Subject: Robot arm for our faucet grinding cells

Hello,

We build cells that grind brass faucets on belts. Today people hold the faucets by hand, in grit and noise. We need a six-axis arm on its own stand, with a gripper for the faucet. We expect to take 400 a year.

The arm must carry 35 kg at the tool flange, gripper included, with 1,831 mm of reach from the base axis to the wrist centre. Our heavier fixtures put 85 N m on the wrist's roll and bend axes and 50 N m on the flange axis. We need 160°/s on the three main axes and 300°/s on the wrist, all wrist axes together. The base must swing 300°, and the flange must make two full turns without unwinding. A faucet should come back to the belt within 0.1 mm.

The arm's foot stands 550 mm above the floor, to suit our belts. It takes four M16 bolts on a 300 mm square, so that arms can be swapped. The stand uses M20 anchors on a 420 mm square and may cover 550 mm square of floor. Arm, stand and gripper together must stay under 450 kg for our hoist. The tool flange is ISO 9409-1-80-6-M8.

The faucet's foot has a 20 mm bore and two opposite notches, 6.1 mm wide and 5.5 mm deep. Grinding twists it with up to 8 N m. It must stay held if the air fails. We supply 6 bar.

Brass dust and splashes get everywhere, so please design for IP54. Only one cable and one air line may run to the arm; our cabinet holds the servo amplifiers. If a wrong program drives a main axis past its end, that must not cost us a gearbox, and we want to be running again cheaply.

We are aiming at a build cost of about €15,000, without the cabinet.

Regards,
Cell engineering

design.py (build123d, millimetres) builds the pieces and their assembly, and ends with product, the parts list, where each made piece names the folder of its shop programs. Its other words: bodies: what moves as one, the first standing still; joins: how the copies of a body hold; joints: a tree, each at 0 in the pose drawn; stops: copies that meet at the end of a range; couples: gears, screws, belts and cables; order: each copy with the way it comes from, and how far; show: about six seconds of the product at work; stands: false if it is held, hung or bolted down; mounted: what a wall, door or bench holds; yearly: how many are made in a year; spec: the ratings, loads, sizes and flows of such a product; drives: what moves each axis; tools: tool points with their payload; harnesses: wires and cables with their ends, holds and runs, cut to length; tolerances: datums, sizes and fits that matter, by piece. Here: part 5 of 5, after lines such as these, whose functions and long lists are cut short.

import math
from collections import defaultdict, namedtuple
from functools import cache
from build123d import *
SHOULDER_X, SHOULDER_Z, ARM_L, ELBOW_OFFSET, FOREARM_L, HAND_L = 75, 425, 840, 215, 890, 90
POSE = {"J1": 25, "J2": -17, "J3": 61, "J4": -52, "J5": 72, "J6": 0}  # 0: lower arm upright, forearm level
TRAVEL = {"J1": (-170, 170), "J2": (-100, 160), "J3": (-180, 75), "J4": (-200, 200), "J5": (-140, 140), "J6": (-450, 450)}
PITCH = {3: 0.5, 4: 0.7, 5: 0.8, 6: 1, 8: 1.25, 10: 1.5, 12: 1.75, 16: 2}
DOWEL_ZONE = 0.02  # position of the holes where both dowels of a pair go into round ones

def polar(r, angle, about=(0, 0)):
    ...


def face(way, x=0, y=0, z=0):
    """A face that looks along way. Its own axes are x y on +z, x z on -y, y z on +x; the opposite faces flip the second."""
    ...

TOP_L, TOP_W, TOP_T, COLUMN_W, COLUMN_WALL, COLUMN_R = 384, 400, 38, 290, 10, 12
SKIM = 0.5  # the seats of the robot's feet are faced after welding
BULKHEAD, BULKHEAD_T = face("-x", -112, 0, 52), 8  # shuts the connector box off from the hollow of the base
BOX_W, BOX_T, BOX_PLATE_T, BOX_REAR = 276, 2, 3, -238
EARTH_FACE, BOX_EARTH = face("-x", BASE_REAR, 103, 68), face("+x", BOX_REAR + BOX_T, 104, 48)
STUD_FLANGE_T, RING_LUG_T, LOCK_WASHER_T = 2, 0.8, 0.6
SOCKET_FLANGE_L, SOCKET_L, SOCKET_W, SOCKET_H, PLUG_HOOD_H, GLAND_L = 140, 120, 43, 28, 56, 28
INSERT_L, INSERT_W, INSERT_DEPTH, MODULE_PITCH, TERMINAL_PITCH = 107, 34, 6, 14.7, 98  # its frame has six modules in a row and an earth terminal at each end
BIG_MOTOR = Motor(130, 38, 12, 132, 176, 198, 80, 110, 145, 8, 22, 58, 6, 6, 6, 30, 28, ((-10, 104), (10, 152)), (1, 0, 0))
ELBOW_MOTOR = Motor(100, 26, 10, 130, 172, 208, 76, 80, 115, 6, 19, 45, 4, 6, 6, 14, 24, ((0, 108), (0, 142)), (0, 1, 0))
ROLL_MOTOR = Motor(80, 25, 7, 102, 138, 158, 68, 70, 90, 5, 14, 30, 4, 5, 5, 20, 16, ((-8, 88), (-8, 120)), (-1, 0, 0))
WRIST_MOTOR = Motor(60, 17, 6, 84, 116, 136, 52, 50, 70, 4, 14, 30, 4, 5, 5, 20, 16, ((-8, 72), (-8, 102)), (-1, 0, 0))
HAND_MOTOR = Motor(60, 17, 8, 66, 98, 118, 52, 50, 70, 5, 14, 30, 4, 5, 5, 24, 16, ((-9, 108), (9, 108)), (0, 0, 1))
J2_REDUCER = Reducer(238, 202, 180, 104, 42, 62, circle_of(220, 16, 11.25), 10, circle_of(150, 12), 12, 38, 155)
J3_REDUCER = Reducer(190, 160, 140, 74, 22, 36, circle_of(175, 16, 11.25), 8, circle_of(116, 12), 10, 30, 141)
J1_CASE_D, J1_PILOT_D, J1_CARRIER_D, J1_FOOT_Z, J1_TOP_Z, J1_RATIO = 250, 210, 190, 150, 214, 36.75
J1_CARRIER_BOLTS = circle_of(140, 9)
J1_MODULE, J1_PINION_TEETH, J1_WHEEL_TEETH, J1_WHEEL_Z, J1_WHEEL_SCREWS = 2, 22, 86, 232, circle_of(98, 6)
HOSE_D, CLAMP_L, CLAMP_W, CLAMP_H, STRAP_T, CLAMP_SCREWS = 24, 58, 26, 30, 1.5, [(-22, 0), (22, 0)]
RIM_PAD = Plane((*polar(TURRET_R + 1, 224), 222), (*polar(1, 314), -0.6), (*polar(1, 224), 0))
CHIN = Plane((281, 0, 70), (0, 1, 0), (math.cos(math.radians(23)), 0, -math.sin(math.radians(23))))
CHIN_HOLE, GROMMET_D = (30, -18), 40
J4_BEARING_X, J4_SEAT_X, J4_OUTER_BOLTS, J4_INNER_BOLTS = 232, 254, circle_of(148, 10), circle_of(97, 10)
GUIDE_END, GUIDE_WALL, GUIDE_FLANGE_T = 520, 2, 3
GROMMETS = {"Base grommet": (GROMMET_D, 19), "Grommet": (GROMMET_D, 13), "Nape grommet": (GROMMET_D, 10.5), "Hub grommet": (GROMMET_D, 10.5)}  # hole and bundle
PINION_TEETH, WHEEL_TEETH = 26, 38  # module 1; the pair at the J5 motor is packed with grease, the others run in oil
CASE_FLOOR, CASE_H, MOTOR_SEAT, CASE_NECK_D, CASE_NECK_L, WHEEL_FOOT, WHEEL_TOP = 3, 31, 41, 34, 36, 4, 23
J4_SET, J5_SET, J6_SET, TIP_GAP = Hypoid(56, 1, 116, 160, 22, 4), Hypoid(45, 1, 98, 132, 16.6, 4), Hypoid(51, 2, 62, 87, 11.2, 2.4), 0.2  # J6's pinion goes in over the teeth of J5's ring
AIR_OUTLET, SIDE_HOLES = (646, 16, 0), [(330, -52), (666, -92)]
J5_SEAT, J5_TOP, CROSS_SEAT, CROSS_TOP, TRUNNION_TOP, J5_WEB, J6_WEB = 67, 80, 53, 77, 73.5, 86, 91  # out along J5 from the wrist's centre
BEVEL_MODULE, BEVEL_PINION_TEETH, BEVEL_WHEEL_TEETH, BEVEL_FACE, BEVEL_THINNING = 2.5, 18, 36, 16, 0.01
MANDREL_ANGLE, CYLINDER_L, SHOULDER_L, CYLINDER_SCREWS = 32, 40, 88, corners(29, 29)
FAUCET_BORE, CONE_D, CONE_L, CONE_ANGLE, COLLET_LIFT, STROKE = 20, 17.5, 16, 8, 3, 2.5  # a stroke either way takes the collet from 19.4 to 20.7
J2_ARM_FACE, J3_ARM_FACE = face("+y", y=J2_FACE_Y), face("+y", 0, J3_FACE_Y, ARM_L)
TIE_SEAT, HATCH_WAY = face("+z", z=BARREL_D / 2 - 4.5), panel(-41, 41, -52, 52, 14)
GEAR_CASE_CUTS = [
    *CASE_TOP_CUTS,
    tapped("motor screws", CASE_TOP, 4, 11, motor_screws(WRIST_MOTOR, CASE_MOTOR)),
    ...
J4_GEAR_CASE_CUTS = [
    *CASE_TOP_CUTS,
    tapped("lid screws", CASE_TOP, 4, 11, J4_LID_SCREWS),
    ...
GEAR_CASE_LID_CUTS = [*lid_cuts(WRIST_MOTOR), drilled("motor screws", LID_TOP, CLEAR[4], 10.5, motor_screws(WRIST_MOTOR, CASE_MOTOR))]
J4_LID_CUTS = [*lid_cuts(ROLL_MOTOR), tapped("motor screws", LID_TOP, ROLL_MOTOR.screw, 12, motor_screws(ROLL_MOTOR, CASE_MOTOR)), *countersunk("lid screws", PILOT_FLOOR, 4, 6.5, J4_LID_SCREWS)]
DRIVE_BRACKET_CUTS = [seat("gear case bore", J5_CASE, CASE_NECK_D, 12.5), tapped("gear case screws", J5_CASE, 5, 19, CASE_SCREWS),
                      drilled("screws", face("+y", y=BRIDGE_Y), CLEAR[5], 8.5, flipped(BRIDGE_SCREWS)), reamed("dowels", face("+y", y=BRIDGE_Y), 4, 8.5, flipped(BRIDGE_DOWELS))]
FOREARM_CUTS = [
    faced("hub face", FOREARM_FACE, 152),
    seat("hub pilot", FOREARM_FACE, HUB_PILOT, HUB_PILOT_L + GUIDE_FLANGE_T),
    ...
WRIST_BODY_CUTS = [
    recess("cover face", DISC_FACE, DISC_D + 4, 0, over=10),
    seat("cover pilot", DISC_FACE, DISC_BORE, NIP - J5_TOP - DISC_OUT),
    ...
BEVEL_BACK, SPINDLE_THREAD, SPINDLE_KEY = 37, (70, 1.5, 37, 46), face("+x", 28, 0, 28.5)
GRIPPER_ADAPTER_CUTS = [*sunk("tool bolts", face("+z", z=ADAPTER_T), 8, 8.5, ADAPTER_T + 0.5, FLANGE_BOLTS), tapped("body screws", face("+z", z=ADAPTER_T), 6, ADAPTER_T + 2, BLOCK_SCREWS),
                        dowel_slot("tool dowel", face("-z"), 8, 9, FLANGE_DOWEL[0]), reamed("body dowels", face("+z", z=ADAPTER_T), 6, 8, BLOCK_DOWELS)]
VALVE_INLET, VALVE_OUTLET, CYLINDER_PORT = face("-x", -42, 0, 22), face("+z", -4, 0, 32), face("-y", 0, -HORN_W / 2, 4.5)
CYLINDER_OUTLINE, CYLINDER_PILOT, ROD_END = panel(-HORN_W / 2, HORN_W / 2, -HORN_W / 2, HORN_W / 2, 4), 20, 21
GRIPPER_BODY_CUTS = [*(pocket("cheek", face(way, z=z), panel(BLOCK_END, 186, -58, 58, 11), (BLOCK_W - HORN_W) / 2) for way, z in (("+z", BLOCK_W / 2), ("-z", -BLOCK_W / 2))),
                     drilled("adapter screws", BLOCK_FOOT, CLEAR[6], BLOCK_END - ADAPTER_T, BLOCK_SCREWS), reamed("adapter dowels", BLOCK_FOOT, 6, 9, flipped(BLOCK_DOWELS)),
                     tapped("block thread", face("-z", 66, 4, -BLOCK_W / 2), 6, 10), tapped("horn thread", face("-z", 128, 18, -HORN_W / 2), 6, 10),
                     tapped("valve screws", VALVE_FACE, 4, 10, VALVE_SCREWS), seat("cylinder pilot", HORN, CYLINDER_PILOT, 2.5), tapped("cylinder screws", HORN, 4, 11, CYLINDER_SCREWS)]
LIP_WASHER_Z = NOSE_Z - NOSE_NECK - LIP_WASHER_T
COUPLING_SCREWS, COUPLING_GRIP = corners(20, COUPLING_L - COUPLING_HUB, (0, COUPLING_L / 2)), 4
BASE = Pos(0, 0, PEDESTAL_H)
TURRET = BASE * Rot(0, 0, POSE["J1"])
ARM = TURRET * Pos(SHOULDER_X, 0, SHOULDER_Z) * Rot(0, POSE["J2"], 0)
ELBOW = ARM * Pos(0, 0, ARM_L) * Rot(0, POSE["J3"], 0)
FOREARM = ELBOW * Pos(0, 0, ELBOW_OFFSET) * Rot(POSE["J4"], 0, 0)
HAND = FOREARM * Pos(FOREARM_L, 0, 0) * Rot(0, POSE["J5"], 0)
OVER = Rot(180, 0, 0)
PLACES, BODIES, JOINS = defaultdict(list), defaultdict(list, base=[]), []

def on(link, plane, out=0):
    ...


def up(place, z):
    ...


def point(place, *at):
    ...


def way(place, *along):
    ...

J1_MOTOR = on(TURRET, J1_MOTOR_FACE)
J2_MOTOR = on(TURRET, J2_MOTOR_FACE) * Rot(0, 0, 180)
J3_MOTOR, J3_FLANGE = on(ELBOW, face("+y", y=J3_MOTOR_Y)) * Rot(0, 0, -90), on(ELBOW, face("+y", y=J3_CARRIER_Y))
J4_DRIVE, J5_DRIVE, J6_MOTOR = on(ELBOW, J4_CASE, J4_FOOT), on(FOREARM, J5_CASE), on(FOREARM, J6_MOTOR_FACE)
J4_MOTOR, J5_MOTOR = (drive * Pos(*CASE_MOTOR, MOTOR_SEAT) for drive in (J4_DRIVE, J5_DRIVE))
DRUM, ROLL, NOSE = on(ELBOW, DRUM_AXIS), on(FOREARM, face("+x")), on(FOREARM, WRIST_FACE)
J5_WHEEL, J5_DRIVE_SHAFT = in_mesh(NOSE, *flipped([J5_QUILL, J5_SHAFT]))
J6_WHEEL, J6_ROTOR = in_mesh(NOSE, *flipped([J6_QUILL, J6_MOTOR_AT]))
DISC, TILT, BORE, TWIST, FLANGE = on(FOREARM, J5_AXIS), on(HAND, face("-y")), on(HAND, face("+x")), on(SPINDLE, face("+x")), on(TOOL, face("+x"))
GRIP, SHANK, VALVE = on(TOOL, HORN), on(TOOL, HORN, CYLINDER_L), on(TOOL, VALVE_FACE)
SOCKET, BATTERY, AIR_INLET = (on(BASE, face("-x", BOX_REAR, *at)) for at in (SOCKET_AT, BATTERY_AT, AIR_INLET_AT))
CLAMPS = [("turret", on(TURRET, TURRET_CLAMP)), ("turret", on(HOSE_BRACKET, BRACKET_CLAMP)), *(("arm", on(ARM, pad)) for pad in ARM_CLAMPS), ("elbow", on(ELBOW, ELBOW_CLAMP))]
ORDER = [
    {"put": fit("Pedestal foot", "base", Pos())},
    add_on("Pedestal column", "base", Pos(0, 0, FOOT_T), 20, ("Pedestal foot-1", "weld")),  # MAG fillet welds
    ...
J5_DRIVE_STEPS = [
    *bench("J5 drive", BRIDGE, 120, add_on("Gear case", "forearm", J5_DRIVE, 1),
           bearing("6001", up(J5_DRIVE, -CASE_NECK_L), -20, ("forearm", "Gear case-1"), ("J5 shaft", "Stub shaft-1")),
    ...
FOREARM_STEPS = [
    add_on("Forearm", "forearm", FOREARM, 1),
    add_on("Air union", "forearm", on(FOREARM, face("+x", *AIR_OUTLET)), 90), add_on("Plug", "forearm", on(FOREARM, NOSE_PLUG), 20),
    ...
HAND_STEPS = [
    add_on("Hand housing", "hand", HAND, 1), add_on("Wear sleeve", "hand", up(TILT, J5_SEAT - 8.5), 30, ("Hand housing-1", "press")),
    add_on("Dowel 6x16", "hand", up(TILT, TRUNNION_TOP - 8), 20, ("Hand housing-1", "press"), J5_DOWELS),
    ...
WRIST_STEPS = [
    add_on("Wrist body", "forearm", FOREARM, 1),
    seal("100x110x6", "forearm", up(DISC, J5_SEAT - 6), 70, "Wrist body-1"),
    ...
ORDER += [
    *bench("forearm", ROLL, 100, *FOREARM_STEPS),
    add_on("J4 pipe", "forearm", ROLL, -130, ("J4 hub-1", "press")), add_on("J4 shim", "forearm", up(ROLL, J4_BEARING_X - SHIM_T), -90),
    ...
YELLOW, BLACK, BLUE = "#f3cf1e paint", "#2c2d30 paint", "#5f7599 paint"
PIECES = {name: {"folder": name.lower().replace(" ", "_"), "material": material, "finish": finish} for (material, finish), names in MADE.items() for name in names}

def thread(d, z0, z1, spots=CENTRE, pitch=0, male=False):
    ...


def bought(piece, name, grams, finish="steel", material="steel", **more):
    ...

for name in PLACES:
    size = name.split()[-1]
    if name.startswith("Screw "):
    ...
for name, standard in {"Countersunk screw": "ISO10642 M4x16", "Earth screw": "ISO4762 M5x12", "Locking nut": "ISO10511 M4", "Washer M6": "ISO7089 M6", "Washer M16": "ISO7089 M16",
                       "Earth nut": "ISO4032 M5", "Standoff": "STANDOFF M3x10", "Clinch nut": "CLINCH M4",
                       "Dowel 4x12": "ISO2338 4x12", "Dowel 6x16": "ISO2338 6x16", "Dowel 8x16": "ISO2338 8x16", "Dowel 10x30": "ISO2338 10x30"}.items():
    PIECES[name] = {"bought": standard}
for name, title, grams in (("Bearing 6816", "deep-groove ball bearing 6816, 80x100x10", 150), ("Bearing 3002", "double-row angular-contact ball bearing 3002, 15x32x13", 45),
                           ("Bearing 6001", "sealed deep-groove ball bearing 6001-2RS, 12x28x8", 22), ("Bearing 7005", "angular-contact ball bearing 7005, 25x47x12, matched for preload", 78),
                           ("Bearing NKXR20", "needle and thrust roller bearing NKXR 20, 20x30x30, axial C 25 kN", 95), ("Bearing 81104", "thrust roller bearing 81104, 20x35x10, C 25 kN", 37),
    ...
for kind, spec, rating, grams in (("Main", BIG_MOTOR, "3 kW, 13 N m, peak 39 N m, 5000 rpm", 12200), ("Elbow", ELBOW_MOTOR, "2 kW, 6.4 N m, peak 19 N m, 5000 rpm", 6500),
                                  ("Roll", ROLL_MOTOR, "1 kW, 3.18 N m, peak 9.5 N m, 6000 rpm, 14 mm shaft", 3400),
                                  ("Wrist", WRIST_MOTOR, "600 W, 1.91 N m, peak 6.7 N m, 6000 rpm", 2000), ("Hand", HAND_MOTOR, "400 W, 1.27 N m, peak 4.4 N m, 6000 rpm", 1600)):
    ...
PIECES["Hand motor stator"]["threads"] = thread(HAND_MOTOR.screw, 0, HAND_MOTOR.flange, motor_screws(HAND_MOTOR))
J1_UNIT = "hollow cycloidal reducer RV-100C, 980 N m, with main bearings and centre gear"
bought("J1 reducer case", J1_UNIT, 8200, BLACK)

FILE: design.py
bought("J1 reducer carrier", J1_UNIT, 10500, threads=thread(12, J1_FOOT_Z, J1_FOOT_Z + 22, J1_CARRIER_BOLTS))
bought("J1 centre gear", J1_UNIT, 1100, threads=thread(5, J1_WHEEL_Z, 223, J1_WHEEL_SCREWS))
for axis, unit, title, grams in (("J2", J2_REDUCER, "cycloidal reducer RV-160N, 1600 N m, with main bearings", (6400, 15300, 400)), ("J3", J3_REDUCER, "cycloidal reducer RV-80N, 784 N m, with main bearings", (3100, 6200, 200))):
    bought(f"{axis} reducer case", title, grams[0], BLACK)
    bought(f"{axis} reducer carrier", title, grams[1], threads=thread(unit.carrier_screw, 0, -20, unit.carrier_bolts))
    bought(f"{axis} input gear", title, grams[2])
for axis, gears, grams in (("J4", J4_SET, (1600, 280)), ("J5", J5_SET, (650, 420)), ("J6", J6_SET, (260, 440))):
    title = f"high-ratio hypoid reducer set, lapped, {gears.teeth}:{gears.starts}, ring {gears.outer} mm, pinion {gears.root + 2 * gears.depth:g} mm over its teeth"
    bought(f"{axis} ring gear", title, grams[0])
    bought(f"{axis} hypoid pinion", title, grams[1], threads=thread(10, WHEEL_TOP - 1, 30, pitch=0.75, male=True))
bought("Bevel wheel", "ground bevel gear, module 2.5, 36 teeth, bore 56, matched to its pinion for 0.02 backlash", 400)
bought("Bevel pinion", "ground bevel pinion shaft, module 2.5, 18 teeth, spline 6x18x22", 300, threads=thread(6, J6_WEB - 0.5, J6_WEB - 16))
bought("Needle bearing", "drawn-cup needle bearing HK2516, 25x32x16", 27)
bought("Circlip", "circlip DIN 472 32x1.2", 2, "blackened steel", "spring steel")
bought("Shim ring", "shim ring DIN 988 12x18x1", 1)
bought("Pinion nut", "self-locking slotted bearing nut M10x0.75", 7, threads=thread(10, 0, 5, pitch=0.75))
bought("Weld nut", "weld nut DIN 929 M5", 2, BLACK, threads=thread(5, 0, 4))
bought("Earth stud", "earthing weld stud M5x10 with contact flange, copper-plated", 3, threads=thread(5, STUD_FLANGE_T, 12, male=True))
bought("Lock washer", "serrated lock washer DIN 6798 A 5.3", 0.3, "zinc steel", "spring steel")
bought("Wear sleeve", "shaft wear sleeve for a 100 mm seal, 8 wide", 6, "stainless steel", "stainless steel")
bought("Tail sleeve", "shaft wear sleeve for a 55 mm seal, 8 wide", 3, "stainless steel", "stainless steel")
bought("Lock nut", "self-locking slotted nut M70x1.5", 135, threads=thread(SPINDLE_THREAD[0], 0, 10, pitch=SPINDLE_THREAD[1]))
bought("Key", "parallel key DIN 6885 A 4x4x14", 2)
bought("Shaft key", "parallel key DIN 6885 A 5x5x20", 4)
bought("End washer", "wide washer 5.5x18x2", 3)
bought("Seal washer", "bonded seal washer for M5, 5.7x9x1, steel with an NBR lip", 0.3, "zinc steel")
bought("Coupling", "bellows coupling 12 x 12 with split clamp hubs, 5 N m, peak 10 N m", 45, "aluminium", "aluminium",
       threads=[{"male": False, "d": 4, "pitch": PITCH[4], "from": [-0.4, *spot], "to": [-12, *spot]} for spot in COUPLING_SCREWS])
bought("Coupling cap", PIECES["Coupling"]["bought"], 8, "aluminium", "aluminium")
bought("Plug", "screw plug DIN 908 M10x1 with sealing ring", 7, "blackened steel", threads=thread(10, 0, -7, pitch=1, male=True))
bought("Eyebolt", "eyebolt DIN 580 M10", 110, "zinc steel", threads=thread(10, 0, -17, male=True))
bought("Buffer", "urethane buffer sleeve for a 26 mm pin, 32 x 22, 90 Shore A", 7, "black rubber", "rubber PU")
bought("Core cap", "rubber-coated sealing cap 52 x 8", 18, YELLOW)
bought("Tie mount", "screw-on cable tie mount 22 x 16 for M5", 2, "black plastic", "PA6")
bought("Edge guard", "rubber edge profile for 2 mm sheet, 40 long", 2, "black rubber", "rubber NBR")
for name, (hole, bundle) in GROMMETS.items():
    bought(name, f"slit sealing grommet for a {hole} mm hole and a {bundle} mm bundle", hole * hole // 200, "black rubber", "rubber NBR")
bought("Socket", "modular heavy-duty connector 24B with six crimp modules (two of 4 x 40 A 830 V, two of 8 x 16 A 400 V, one of 12 x 10 A 250 V, one screened of 20 x 4 A 32 V), "
       "two earth terminals for 4 mm2, bulkhead housing with gasket and latched hood", 290, "aluminium", "aluminium")
bought("Plug hood", PIECES["Socket"]["bought"], 440, "aluminium", "aluminium")
bought("Battery case", "battery case with screw cap and four 1.5 V C cells, 6 V", 330, "black plastic", "ABS")
bought("Air inlet", "push-in bulkhead union M12x1, 8 to 4 mm", 30, "brass", "brass", threads=thread(12, 0, -16, pitch=1, male=True))
bought("Inlet nut", "ring nut M12x1", 4, "brass", "brass", threads=thread(12, 0, 4, pitch=1))
bought("Air union", "push-in bulkhead union M12x1, 4 to 6 mm", 30, "brass", "brass", threads=thread(12, 0, -24, pitch=1, male=True))
bought("Cylinder", "tandem spring-clamp cylinder, bore 30: its springs pull with 550 N, and 6 bar opens it with 780 N", 170, "#3a4440 paint", "aluminium")
bought("Piston", PIECES["Cylinder"]["bought"], 70, threads=thread(6, CYLINDER_L + ROD_END, CYLINDER_L + ROD_END - 14))
bought("Exhaust valve", "quick-exhaust valve block with silencer", 150, "black plastic", "aluminium")
bought("Collet", "double-slotted expanding collet, serrated, with release lip, 8 degree cone, 19.4 to 20.7", 22, material="spring steel")
bought("Draw tube", f"precision steel tube 8 x 0.8, {LIP_WASHER_Z - ROD_END:g} long", 13)
bought("Faucet", "brass faucet body, cast, its foot bored and notched", 600, "brass", "brass", prop=True)


def hinge(name, carrier, body, place, **more):
    return {"name": name, "type": "hinge", "on": carrier, "moves": body, "at": point(place), "axis": way(place), **more}


def main_axis(name, carrier, body, place):
    return hinge(name, carrier, body, place, range=[limit - POSE[name] for limit in TRAVEL[name]])

JOINTS = [
    main_axis("J1", "base", "turret", up(BASE, 180)), main_axis("J2", "turret", "arm", on(ARM, J2_ARM_FACE)), main_axis("J3", "arm", "elbow", on(ARM, J3_ARM_FACE)),
    main_axis("J4", "elbow", "forearm", up(DRUM, J4_BEARING_X + 11)), main_axis("J5", "forearm", "hand", up(DISC, TRUNNION_TOP) * OVER), main_axis("J6", "hand", "tool", up(BORE, 56)),
    hinge("J1 gear", "turret", "J1 gear", up(BASE, 250)), hinge("J1 rotor", "turret", "J1 rotor", J1_MOTOR),
    hinge("J2 rotor", "turret", "J2 rotor", J2_MOTOR), hinge("J3 rotor", "elbow", "J3 rotor", J3_MOTOR),
    hinge("J4 pinion", "elbow", "J4 pinion", J4_DRIVE), hinge("J4 rotor", "elbow", "J4 rotor", J4_MOTOR),
    hinge("J5 pinion", "forearm", "J5 pinion", J5_WHEEL), hinge("J5 shaft", "forearm", "J5 shaft", J5_DRIVE), hinge("J5 rotor", "forearm", "J5 rotor", J5_MOTOR),
    hinge("cross shaft", "hand", "cross shaft", up(TILT, CROSS_TOP - 12)), hinge("J6 pinion", "forearm", "J6 pinion", J6_WHEEL), hinge("J6 rotor", "forearm", "J6 rotor", J6_MOTOR),
    {"name": "grip", "type": "slide", "on": "tool", "moves": "draw rod", "at": point(GRIP, 0, 0, 30), "axis": way(GRIP), "range": [0, STROKE]}]


def couple(follows, drive, ratio, *between, **more):
    return {"follows": follows, "drive": drive, "ratio": ratio, "between": list(between), **more}


SPUR_RATIO = -WHEEL_TEETH / PINION_TEETH
COUPLES = [
    couple("J1 gear", "J1", -J1_RATIO, "J1 centre gear-1", "J1 reducer carrier-1", unit=True), couple("J1 rotor", "J1 gear", -J1_WHEEL_TEETH / J1_PINION_TEETH, "J1 pinion-1", "J1 wheel-1"),
    couple("J2 rotor", "J2", -J2_REDUCER.ratio, "J2 input gear-1", "J2 reducer case-1", unit=True),
    couple("J3 rotor", "J3", J3_REDUCER.ratio, "J3 input gear-1", "J3 reducer carrier-1", unit=True),
    couple("J4 pinion", "J4", J4_SET.teeth, "J4 hypoid pinion-1", "J4 ring gear-1", unit=True), couple("J4 rotor", "J4 pinion", SPUR_RATIO, "Spur pinion-4", "Spur wheel-4"),
    couple("J5 pinion", "J5", J5_SET.teeth, "J5 hypoid pinion-1", "J5 ring gear-1", unit=True), couple("J5 shaft", "J5 pinion", SPUR_RATIO, "Spur pinion-3", "Spur wheel-2"),
    couple("J5 rotor", "J5 shaft", SPUR_RATIO, "Spur pinion-1", "Spur wheel-1"),
    couple("cross shaft", "J6", -BEVEL_WHEEL_TEETH / BEVEL_PINION_TEETH, "Bevel pinion-1", "Bevel wheel-1"),
    # J5 carries the cross shaft round as well, and the controller turns the J6 motor to match: the couples leave that share out
    couple("J6 pinion", "cross shaft", J6_SET.teeth / J6_SET.starts, "J6 hypoid pinion-1", "J6 ring gear-1", unit=True), couple("J6 rotor", "J6 pinion", SPUR_RATIO, "Spur pinion-2", "Spur wheel-3")]

# axis: motor, its copy, its sizes and place, N m rated and peak at the joint, degrees a second, amps, mm2 of its phases
AXES = {"J1": ("Main", 1, BIG_MOTOR, J1_MOTOR, 980, 2450, 180, 13, 2.5), "J2": ("Main", 2, BIG_MOTOR, J2_MOTOR, 1600, 4000, 180, 18.4, 4),
        "J3": ("Elbow", 1, ELBOW_MOTOR, J3_MOTOR, 720, 1960, 200, 9.7, 1.5), "J4": ("Roll", 1, ROLL_MOTOR, J4_MOTOR, 110, 280, 350, 6.4, 0.75),
        "J5": ("Wrist", 1, WRIST_MOTOR, J5_MOTOR, 110, 250, 350, 3.8, 0.5), "J6": ("Hand", 1, HAND_MOTOR, J6_MOTOR, 60, 150, 400, 2.5, 0.5)}
DRIVES = [{"joint": axis, "by": [f"{kind} motor stator-{n}", f"{kind} motor rotor-{n}"], "rated": rated, "peak": peak, "speed": speed, "brake": True, **({"with": "J5"} if axis == "J6" else {})}
          for axis, (kind, n, _, _, rated, peak, speed, _, _) in AXES.items()]
DRIVES.append({"joint": "grip", "by": ["Cylinder-1", "Piston-1"], "rated": 200, "peak": 200, "speed": 50})  # what the air has left over the springs

# The controller stands in a cabinet of its own and reaches the arm by one cable, which ends on the six modules of the socket.
#   200 V three-phase from its six amplifiers: U, V, W and earth to each motor, 2.5 to 18.4 A without end (0.66 N m/A at J1 to J3) and three times that at peak.
#   Protective earth: from the two earth terminals of the socket's frame to a screw of its own in the base and to a stud in the connector box, 4 mm2 each.
#   24 V, 5 A from its brake output: a pair to each spring brake, 3.6 A in all. Its stop circuit cuts both, and the brakes close.
#   5 V, 0.8 A from its servo card: by the encoder board to the six encoders, each with a twisted data pair back.
#     The screens meet on the board, which earths them to the box by a standoff and to the controller by two contacts of the socket.
#   6 V from the cells in the base: by the encoder board to the encoders, which keep their count with the power off.
#   6 bar from the gripper valve of the cell: through the arm to the forearm, and by the orange hose to the gripper, which it opens. Without air the gripper holds.
ENCODER_PINS, ENCODER_COLOURS = ["SCREEN", "+5V", "0V", "+6V", "{}_RQ", "{}_XRQ"], ["green", "red", "black", "orange", "white", "blue"]
SIGNAL_PINS = ["SCREEN", "SCREEN", *(pin.format(axis) for axis in AXES for pin in ENCODER_PINS[4:]), "0V", "0V", "+5V", "+5V"]
PLUGS = {"Main": ("M23 6", "M12 8"), "Elbow": ("M17 6", "M8 6"), **dict.fromkeys(("Roll", "Wrist", "Hand"), ("M12 power 6", "M8 6"))}
# The socket's modules, from the board's end of the frame: contacts, their amps and their largest wire in mm2. The brakes lie between the signals and the motors.
MODULES = {"encoder module": (20, 4, 0.5), "brake module": (12, 10, 2.5), "J5 J6 module": (8, 16, 4), "J3 J4 module": (8, 16, 4), "J2 module": (4, 40, 6), "J1 module": (4, 40, 6)}
CHIN_PAD = on(ELBOW, CHIN)


def end(copy, by, place, at, out=(0, 0, 1), **more):
    return {"on": copy, "by": by, "at": point(place, *at), "out": way(place, *out), **more}


def hold(place, at, along, **more):
    return {"at": point(place, *at), "along": way(place, *along), **more}


def led(place, *spots):
    return [point(place, *at) for at in spots]


def covered(cover, *via):
    return {"via": list(via), "cover": cover}


def hose(kind, d, start, finish):
    return {"kind": kind, "d": d, "from": start, "to": finish}


ENDS = {**{name: end("Socket-1", f"heavy-duty {contacts}", SOCKET, (MODULE_PITCH * (k - (len(MODULES) - 1) / 2), 0, -INSERT_DEPTH), (0, 0, -1), drawn="Socket-1", amps=amps, mm2=mm2,
                     keyed=f"clipped in place {'ABCDEF'[k]} of the polarised frame") for k, (name, (contacts, amps, mm2)) in enumerate(MODULES.items())},
        **{name: end("Socket-1", "ferrule", SOCKET, (side * TERMINAL_PITCH / 2, INSERT_W / 4, -INSERT_DEPTH), (0, 0, -1)) for name, side in (("base terminal", -1), ("box terminal", 1))},
        "signals": {"board": "Encoder board-1", "ref": "J7"},
        "earth": end("Earth screw-1", "ring M5", on(BASE, EARTH_FACE), (0, 0, BOX_PLATE_T), (-1, 0, 0), row=way(SOCKET)),
        "box earth": end("Earth stud-1", "ring M5", on(BASE, BOX_EARTH), (0, 0, STUD_FLANGE_T), (0, 1, 0), row=way(on(BASE, BOX_EARTH))),
        "air in": end("Air inlet-1", "fitting", AIR_INLET, (0, 0, -16), (0, 0, -1)),
        "air out": end("Air union-1", "fitting", on(FOREARM, face("+x", *AIR_OUTLET)), (0, 0, -24), (0, 0, -1))}
WIRES = [["PE", "base terminal.1", "earth.1", "4 mm2 flex green-yellow", 0], ["PE", "box terminal.1", "box earth.1", "4 mm2 flex green-yellow", 0]]
CABLES = [hose("blue PU hose", 4, "air in", "air out"),
          {"kind": "8x2x0.14 screened cable", "d": 5.4, "from": "encoder module", "to": "signals",
           "cores": [[net, str(k + 1), str(k + 1), dict(zip(ENCODER_PINS, ENCODER_COLOURS)).get(net, ENCODER_COLOURS[4 + k % 2]), 0.4 if "V" in net else 0.02] for k, net in enumerate(SIGNAL_PINS)]}]
for k, (axis, (kind, n, spec, place, *_, amps, mm2)) in enumerate(AXES.items()):
    for use, plug, (x, z) in zip(("power", "encoder"), PLUGS[kind], spec.socket_z):
        mouth = Vector(x, (spec.side + spec.socket) / 2, z) + Vector(spec.socket_out) * (spec.socket if spec.socket_out[1] else spec.socket_w) / 2
        part = "stator" if z < spec.stack else "brake" if z < spec.brake else "encoder"
        ENDS[f"{axis} {use}"] = end(f"{kind} motor {part}-{n}", plug, place, mouth, spec.socket_out, keyed="numbered sleeve",
                                    row=way(place, *((1, 0, 0) if spec.socket_out[2] else (0, 0, 1))))
    ENDS[f"{axis} board"] = {"board": "Encoder board-1", "ref": axis, "keyed": "numbered sleeve"}
    cores = [*((phase, f"{mm2} mm2 PTFE {colour}", amps) for phase, colour in zip("UVW", ("brown", "black", "grey"))), ("PE", f"{mm2} mm2 PTFE green-yellow", 0),
             ("BRAKE+", "AWG22 PTFE violet", 0.6), ("BRAKE-", "AWG22 PTFE white", 0.6)]
    module = next(name for name in MODULES if axis in name)
    contacts = [*(f"{module}.{4 * module.split().index(axis) + pin}" for pin in (1, 2, 3, 4)), *(f"brake module.{2 * k + pin}" for pin in (1, 2))]
    WIRES += [[f"{axis}_{net}", contact, f"{axis} power.{pin}", size, load] for pin, (contact, (net, size, load)) in enumerate(zip(contacts, cores), 1)]
    CABLES.append({"kind": "3x2x0.14 screened robot cable", "d": 4, "from": f"{axis} board", "to": f"{axis} encoder",
                   "cores": [[net.format(axis), str(pin), str(pin), colour, 0.12] for pin, (net, colour) in enumerate(zip(ENCODER_PINS, ENCODER_COLOURS), 1)]})

HOLDS = {**{name: hold(place, (0, 0, CLAMP_H), (0, 1, 0), by=f"Clamp strap-{k + 1}") for k, (name, (_, place)) in enumerate(zip(("turret", "bracket", "arm foot", "arm head", "chin"), CLAMPS))},
         "socket": hold(BASE, (-176, 44, 88), (1, -0.7, -0.6)),  # the modules' wires gather behind the frame
         "base": hold(on(BASE, BULKHEAD), (0, 0, 1), (0, 0, -1), by="Base grommet-1"),
         "over J1": hold(TURRET, (-3, -1, 302), (-0.35, -0.25, 1)),  # a loose Y boot joins sleeve, conduit and braid
         "rim": hold(on(TURRET, RIM_PAD), (0, 0, 23.5), (1, 0, 0), tie="Tie mount-1"),
         "hood": hold(TURRET, (-32, 50, 512), (0, 1, 0.25)),
         "J4 motor": hold(J4_MOTOR, (-104, 50, 56), (0, 0, 1)),
         "neck": hold(ELBOW, (215, 28, 58), (-1, 0, -0.1)),
         "barrel": hold(on(ELBOW, TIE_SEAT), (0, 0, 16.5), (-1, 0, 0), tie="Tie mount-2"),
         "forearm": hold(ROLL, (0, 0, GUIDE_END + 1), (0, 0, 1), by="Hub grommet-1")}
CONDUIT = "conduit 19"
RUNS = [*([module, length, "socket"] for module, length in zip(list(MODULES)[1:], (75, 75, 80, 85, 95))), ["socket", 100, "base"],
        ["encoder module", 135, *led(BASE, (-178, 8, 96)), "signals"], ["air in", 188, *led(BASE, (-186, -30, 100)), "base"],
        ["base terminal", 145, *led(BASE, (-212, 16, 96), (-204, 36, 64), (-184, 66, 64)), "earth"], ["box terminal", 95, *led(BASE, (-204, 110, 102), (-222, 104, 80)), "box earth"],
        *([f"{axis} board", 164 - k, *led(BASE, (-184, -48, 100 - 7 * k)), "base"] for k, axis in enumerate(AXES)),
        # The wires lie untied in an oversize sleeve, so each twists by itself. A slack turn round J1, in the hollow of the base, opens and closes and takes a share of the swing.
        covered("sleeve", "base", 625, *led(BASE, (-60, -20, 44), (0, -64, 34), (60, -28, 30), (50, 34, 36), (4, 32, 62), (0, 0, 120), (0, 0, 260)), "over J1"),
        covered(CONDUIT, "over J1", 119, *led(TURRET, (-34, -24, 342)), "turret"),
        covered("braid", "over J1", 235, *led(TURRET, (-22, 0, 370), (-32, 14, 452), (-33, 21, 482)), "hood"),
        covered("sleeve", "hood", 240, *led(TURRET, (-24, 150, 470), (-12, 188, 410)), "J1 power"), ["hood", 265, *led(TURRET, (-56, 140, 520), (-22, 184, 490), (-8, 190, 456)), "J1 encoder"],
        covered("sleeve", "hood", 80, "J2 power"), ["hood", 140, *led(TURRET, (-36, 118, 512)), "J2 encoder"],
        covered(CONDUIT, "turret", 205, *led(TURRET, (-142, -64, 325), (-150, -76, 268)), "rim", 176, *led(TURRET, (-60, -152, 203)), "bracket"),
        covered(CONDUIT, "bracket", 495, *led(TURRET, (138, -200, 199), (187, -230, 245), (168, -260, 297), (99, -280, 341), (1, -285, 381)), "arm foot"),  # loops round J2
        covered(CONDUIT, "arm foot", 668, *led(ARM, (-133, -275, 175), (-164, -285, 327), (-165, -290, 446), (-149, -295, 572)), "arm head"),
        covered(CONDUIT, "arm head", 620, *led(ARM, (-96, -305, 762), (-52, -305, 796), (25, -290, 807), (111, -250, 780), (181, -190, 721), (212, -130, 654)), "chin"),  # arches past J3
        covered("braid", "chin", 295, "J4 motor"), covered("sleeve", "J4 motor", 60, "J4 power"), ["J4 motor", 95, "J4 encoder"],
        covered("braid", "chin", 160, *led(CHIN_PAD, (14, -8, 24), (*CHIN_HOLE, -6)), "neck"), ["neck", 130, "J3 power"], ["neck", 145, "J3 encoder"],
        covered("braid", "neck", 260, *led(ELBOW, (150, 8, 60), (114, 0, 94), (84, 2, 122), (45, 0, 116)), "barrel"),
        covered("braid", "barrel", 745, *led(ELBOW, (-50, 0, 112), (-80, 0, 160), (-46, 0, 208), *((x, 0, ELBOW_OFFSET) for x in (30, 150, 300, 450))), "forearm"),  # untied too; twists along J4 as far as the end of the guide tube
        covered("sleeve", "forearm", 255, *led(FOREARM, (566, 14, 14), (540, 40, 36), (460, 42, 38)), "J5 power"),
        ["forearm", 335, *led(FOREARM, (580, 18, 10), (546, 46, 26), (430, 46, 30), (396, 16, 38)), "J5 encoder"],
        covered("sleeve", "forearm", 255, *led(FOREARM, (566, 12, -16), (540, 28, -40), (470, 14, -42), (460, -16, -38)), "J6 power"),
        ["forearm", 330, *led(FOREARM, (580, 18, -10), (546, 44, -28), (476, 36, -34), (448, 2, -36), (474, -26, -22)), "J6 encoder"], ["forearm", 110, "air out"]]
COIL, COIL_R, COIL_PITCH, COIL_TURNS = on(FOREARM, Plane((690, 32, 0), (0.3, -1, 0), (1, 0.3, 0.4))), 18, 80, 2
HARNESSES = [
    {"name": "Arm", "after": "Clamp seat-5", "ends": ENDS, "holds": HOLDS, "runs": RUNS, "wires": WIRES, "cables": CABLES},
    {"name": "Battery", "after": "Battery case-1",
     "ends": {"cells": end("Battery case-1", "lead", BATTERY, (28, -12, -40), (1, 0, 0), row=way(BATTERY, 0, 1, 0), pitch=4), "board": {"board": "Encoder board-1", "ref": "J8"}},
     "runs": [["cells", 100, *led(BASE, (-206, -44, 114), (-200, -16, 110)), "board"]],
     "wires": [["BATTERY", "cells.1", "board.1", "AWG24 red", 0.01], ["0V", "cells.2", "board.2", "AWG24 black", 0.01]]},
    {"name": "Tool air",
     "ends": {"forearm": end("Air union-1", "fitting", on(FOREARM, face("+x", *AIR_OUTLET)), (0, 0, 12)), "valve": end("Exhaust valve-1", "fitting", on(VALVE, VALVE_INLET), (0, 0, 0))},
     "runs": [["forearm", 800, *led(COIL, *((*polar(COIL_R, 45 * k), COIL_PITCH * k / 8) for k in range(8 * COIL_TURNS))), *led(HAND, (60, 84, 0)), "valve"]],
     "cables": [hose("orange coiled PU hose", 6, "forearm", "valve")]},  # long enough to wrap round the hand as J6 turns; its heat-set coil lies as two open turns
    {"name": "Cylinder air",
     "ends": {"valve": end("Exhaust valve-1", "fitting", on(VALVE, VALVE_OUTLET), (0, 0, 0)), "cylinder": end("Cylinder-1", "fitting", on(GRIP, CYLINDER_PORT), (0, 0, 0))},
     "runs": [["valve", 140, *led(VALVE, (22, 0, 56)), "cylinder"]], "cables": [hose("black PU hose", 6, "valve", "cylinder")]},
    {"name": "Controller",
     "ends": {"hood": end("Socket-1", f"heavy-duty {sum(contacts for contacts, *_ in MODULES.values())}", SOCKET, (0, 0, SOCKET_H + PLUG_HOOD_H + GLAND_L), drawn="Plug hood-1", amps=40),
              "cabinet": {"by": "open", "at": [-290, -330, 12], "out": [0, 1, 0]}},
     "runs": [["hood", 870, *led(BASE, (-408, 62, 102), (-424, 50, 46), (-399, 20, -40), (-370, -30, -127), (-340, -100, -234), (-312, -170, -440)), "cabinet"]],
     "cables": [{"kind": "black robot connection cable", "d": 20, "from": "hood", "to": "cabinet", "amps": 18.4}]},
    {"name": "Air supply",
     "ends": {"inlet": end("Air inlet-1", "fitting", AIR_INLET, (0, 0, 22)), "valve": {"by": "open", "at": [-262, -330, 6], "out": [0, 1, 0]}},
     "holds": {"pedestal": hold(BASE, (-184, -190, SKIM - TOP_T - 4.2), (0.6, 0.8, 0), by="tape", on="Pedestal top-1")},
     "runs": [["inlet", 520, *led(BASE, (-310, -50, 128), (-361, -60, 91), (-384, -90, 24), (-346, -150, -42), (-249, -210, -54)), "pedestal", 610, *led(BASE, (-168, -160, -90), (-200, -190, -190), (-256, -240, -440)), "valve"]],
     "cables": [hose("grey PU hose", 8, "inlet", "valve")]}]


def dowelled(cuts, *names):
    """Dowel holes with a close position; the first pair and its joint face are the datums."""
    groups = [next(cut for cut in cuts if cut.name == name) for name in names]
    features = [{"at": point(cut.face.location, *spot, -cut.depth / 2), "d": cut.d, "size": "H7", "position": DOWEL_ZONE} for cut in groups for spot in cut.spots]
    first = groups[0]
    return {"datums": [point(first.face.location * Pos(*first.spots[0]), first.d / 2 + 1, 0, 0), *(hole["at"] for hole in features[:2])], "features": features}


TOLERANCES = {
    "J4 gear case": dowelled(J4_GEAR_CASE_CUTS, "lid dowels"), "J4 gear case lid": dowelled(J4_LID_CUTS, "dowels"),
    "Gear case": dowelled(GEAR_CASE_CUTS, "lid dowels"), "Gear case lid": dowelled(GEAR_CASE_LID_CUTS, "dowels"),
    "Forearm": dowelled(FOREARM_CUTS, "wrist dowels", "bracket dowels"), "Wrist body": dowelled(WRIST_BODY_CUTS, "dowels"), "Drive bracket": dowelled(DRIVE_BRACKET_CUTS, "dowels"),
    "Gripper adapter": dowelled(GRIPPER_ADAPTER_CUTS, "body dowels"), "Gripper body": dowelled(GRIPPER_BODY_CUTS, "adapter dowels"),
    "together": [["J6 spindle", "Tool flange"]]}  # after hardening the pair is bolted up, reamed through the flange into the spindle's soft nose, and marked

product = {
    "name": "Six-axis grinding robot, 35 kg, on its pedestal",
    "yearly": 400,
    "pieces": PIECES, "bodies": dict(BODIES), "joins": JOINS, "joints": JOINTS, "couples": COUPLES, "drives": DRIVES, "order": ORDER, "harnesses": HARNESSES, "tolerances": TOLERANCES,
    "stops": [{"joint": "grip", "at": 0, "between": ["Collet-1", "Mandrel-1"]}, {"joint": "grip", "at": STROKE, "between": ["Piston-1", "Cylinder-1"]}],
    "tools": [{"on": "Tool flange-1", "at": point(FLANGE), "payload_kg": 35}],
    "stands": False, "mounted": ["Pedestal foot-1"],
    "show": [{"move": {"J1": 55, "J2": 22, "J3": -28, "J4": 50, "J5": -100}, "seconds": 1.6},
             {"move": {"J2": 32, "J3": -36, "J5": -125, "J6": 120}, "seconds": 1.1},
             {"move": {"J1": 75, "J4": 110, "J5": -40, "J6": -120}, "seconds": 1.4},
             {"move": {"J1": -25, "J2": 45, "J3": -40, "J4": 50, "J5": -30, "J6": 0}, "seconds": 1.6},
             {"move": {"grip": STROKE}, "seconds": 0.3},
             {"move": {"J1": 0, "J2": 0, "J3": 0, "J4": 0, "J5": 0, "grip": 0}, "seconds": 1.2}],
    "spec": {"grams": 250000 + 128000,  # the arm, and an estimate for pedestal and gripper
             "ip": 54,  # grommets and gaskets close the connector box, the elbow and the forearm; the open ways through J1 and J4 hold no contacts
             "mates": [["Tool flange-1", "PCD 80"], ["Base-1", "holes 300"]],
             "flows": [{"of": "air", "bar": 6, "in": point(on(VALVE, VALVE_INLET, -2)), "out": point(on(VALVE, VALVE_OUTLET, -2)), "bore": 3.5}]}}
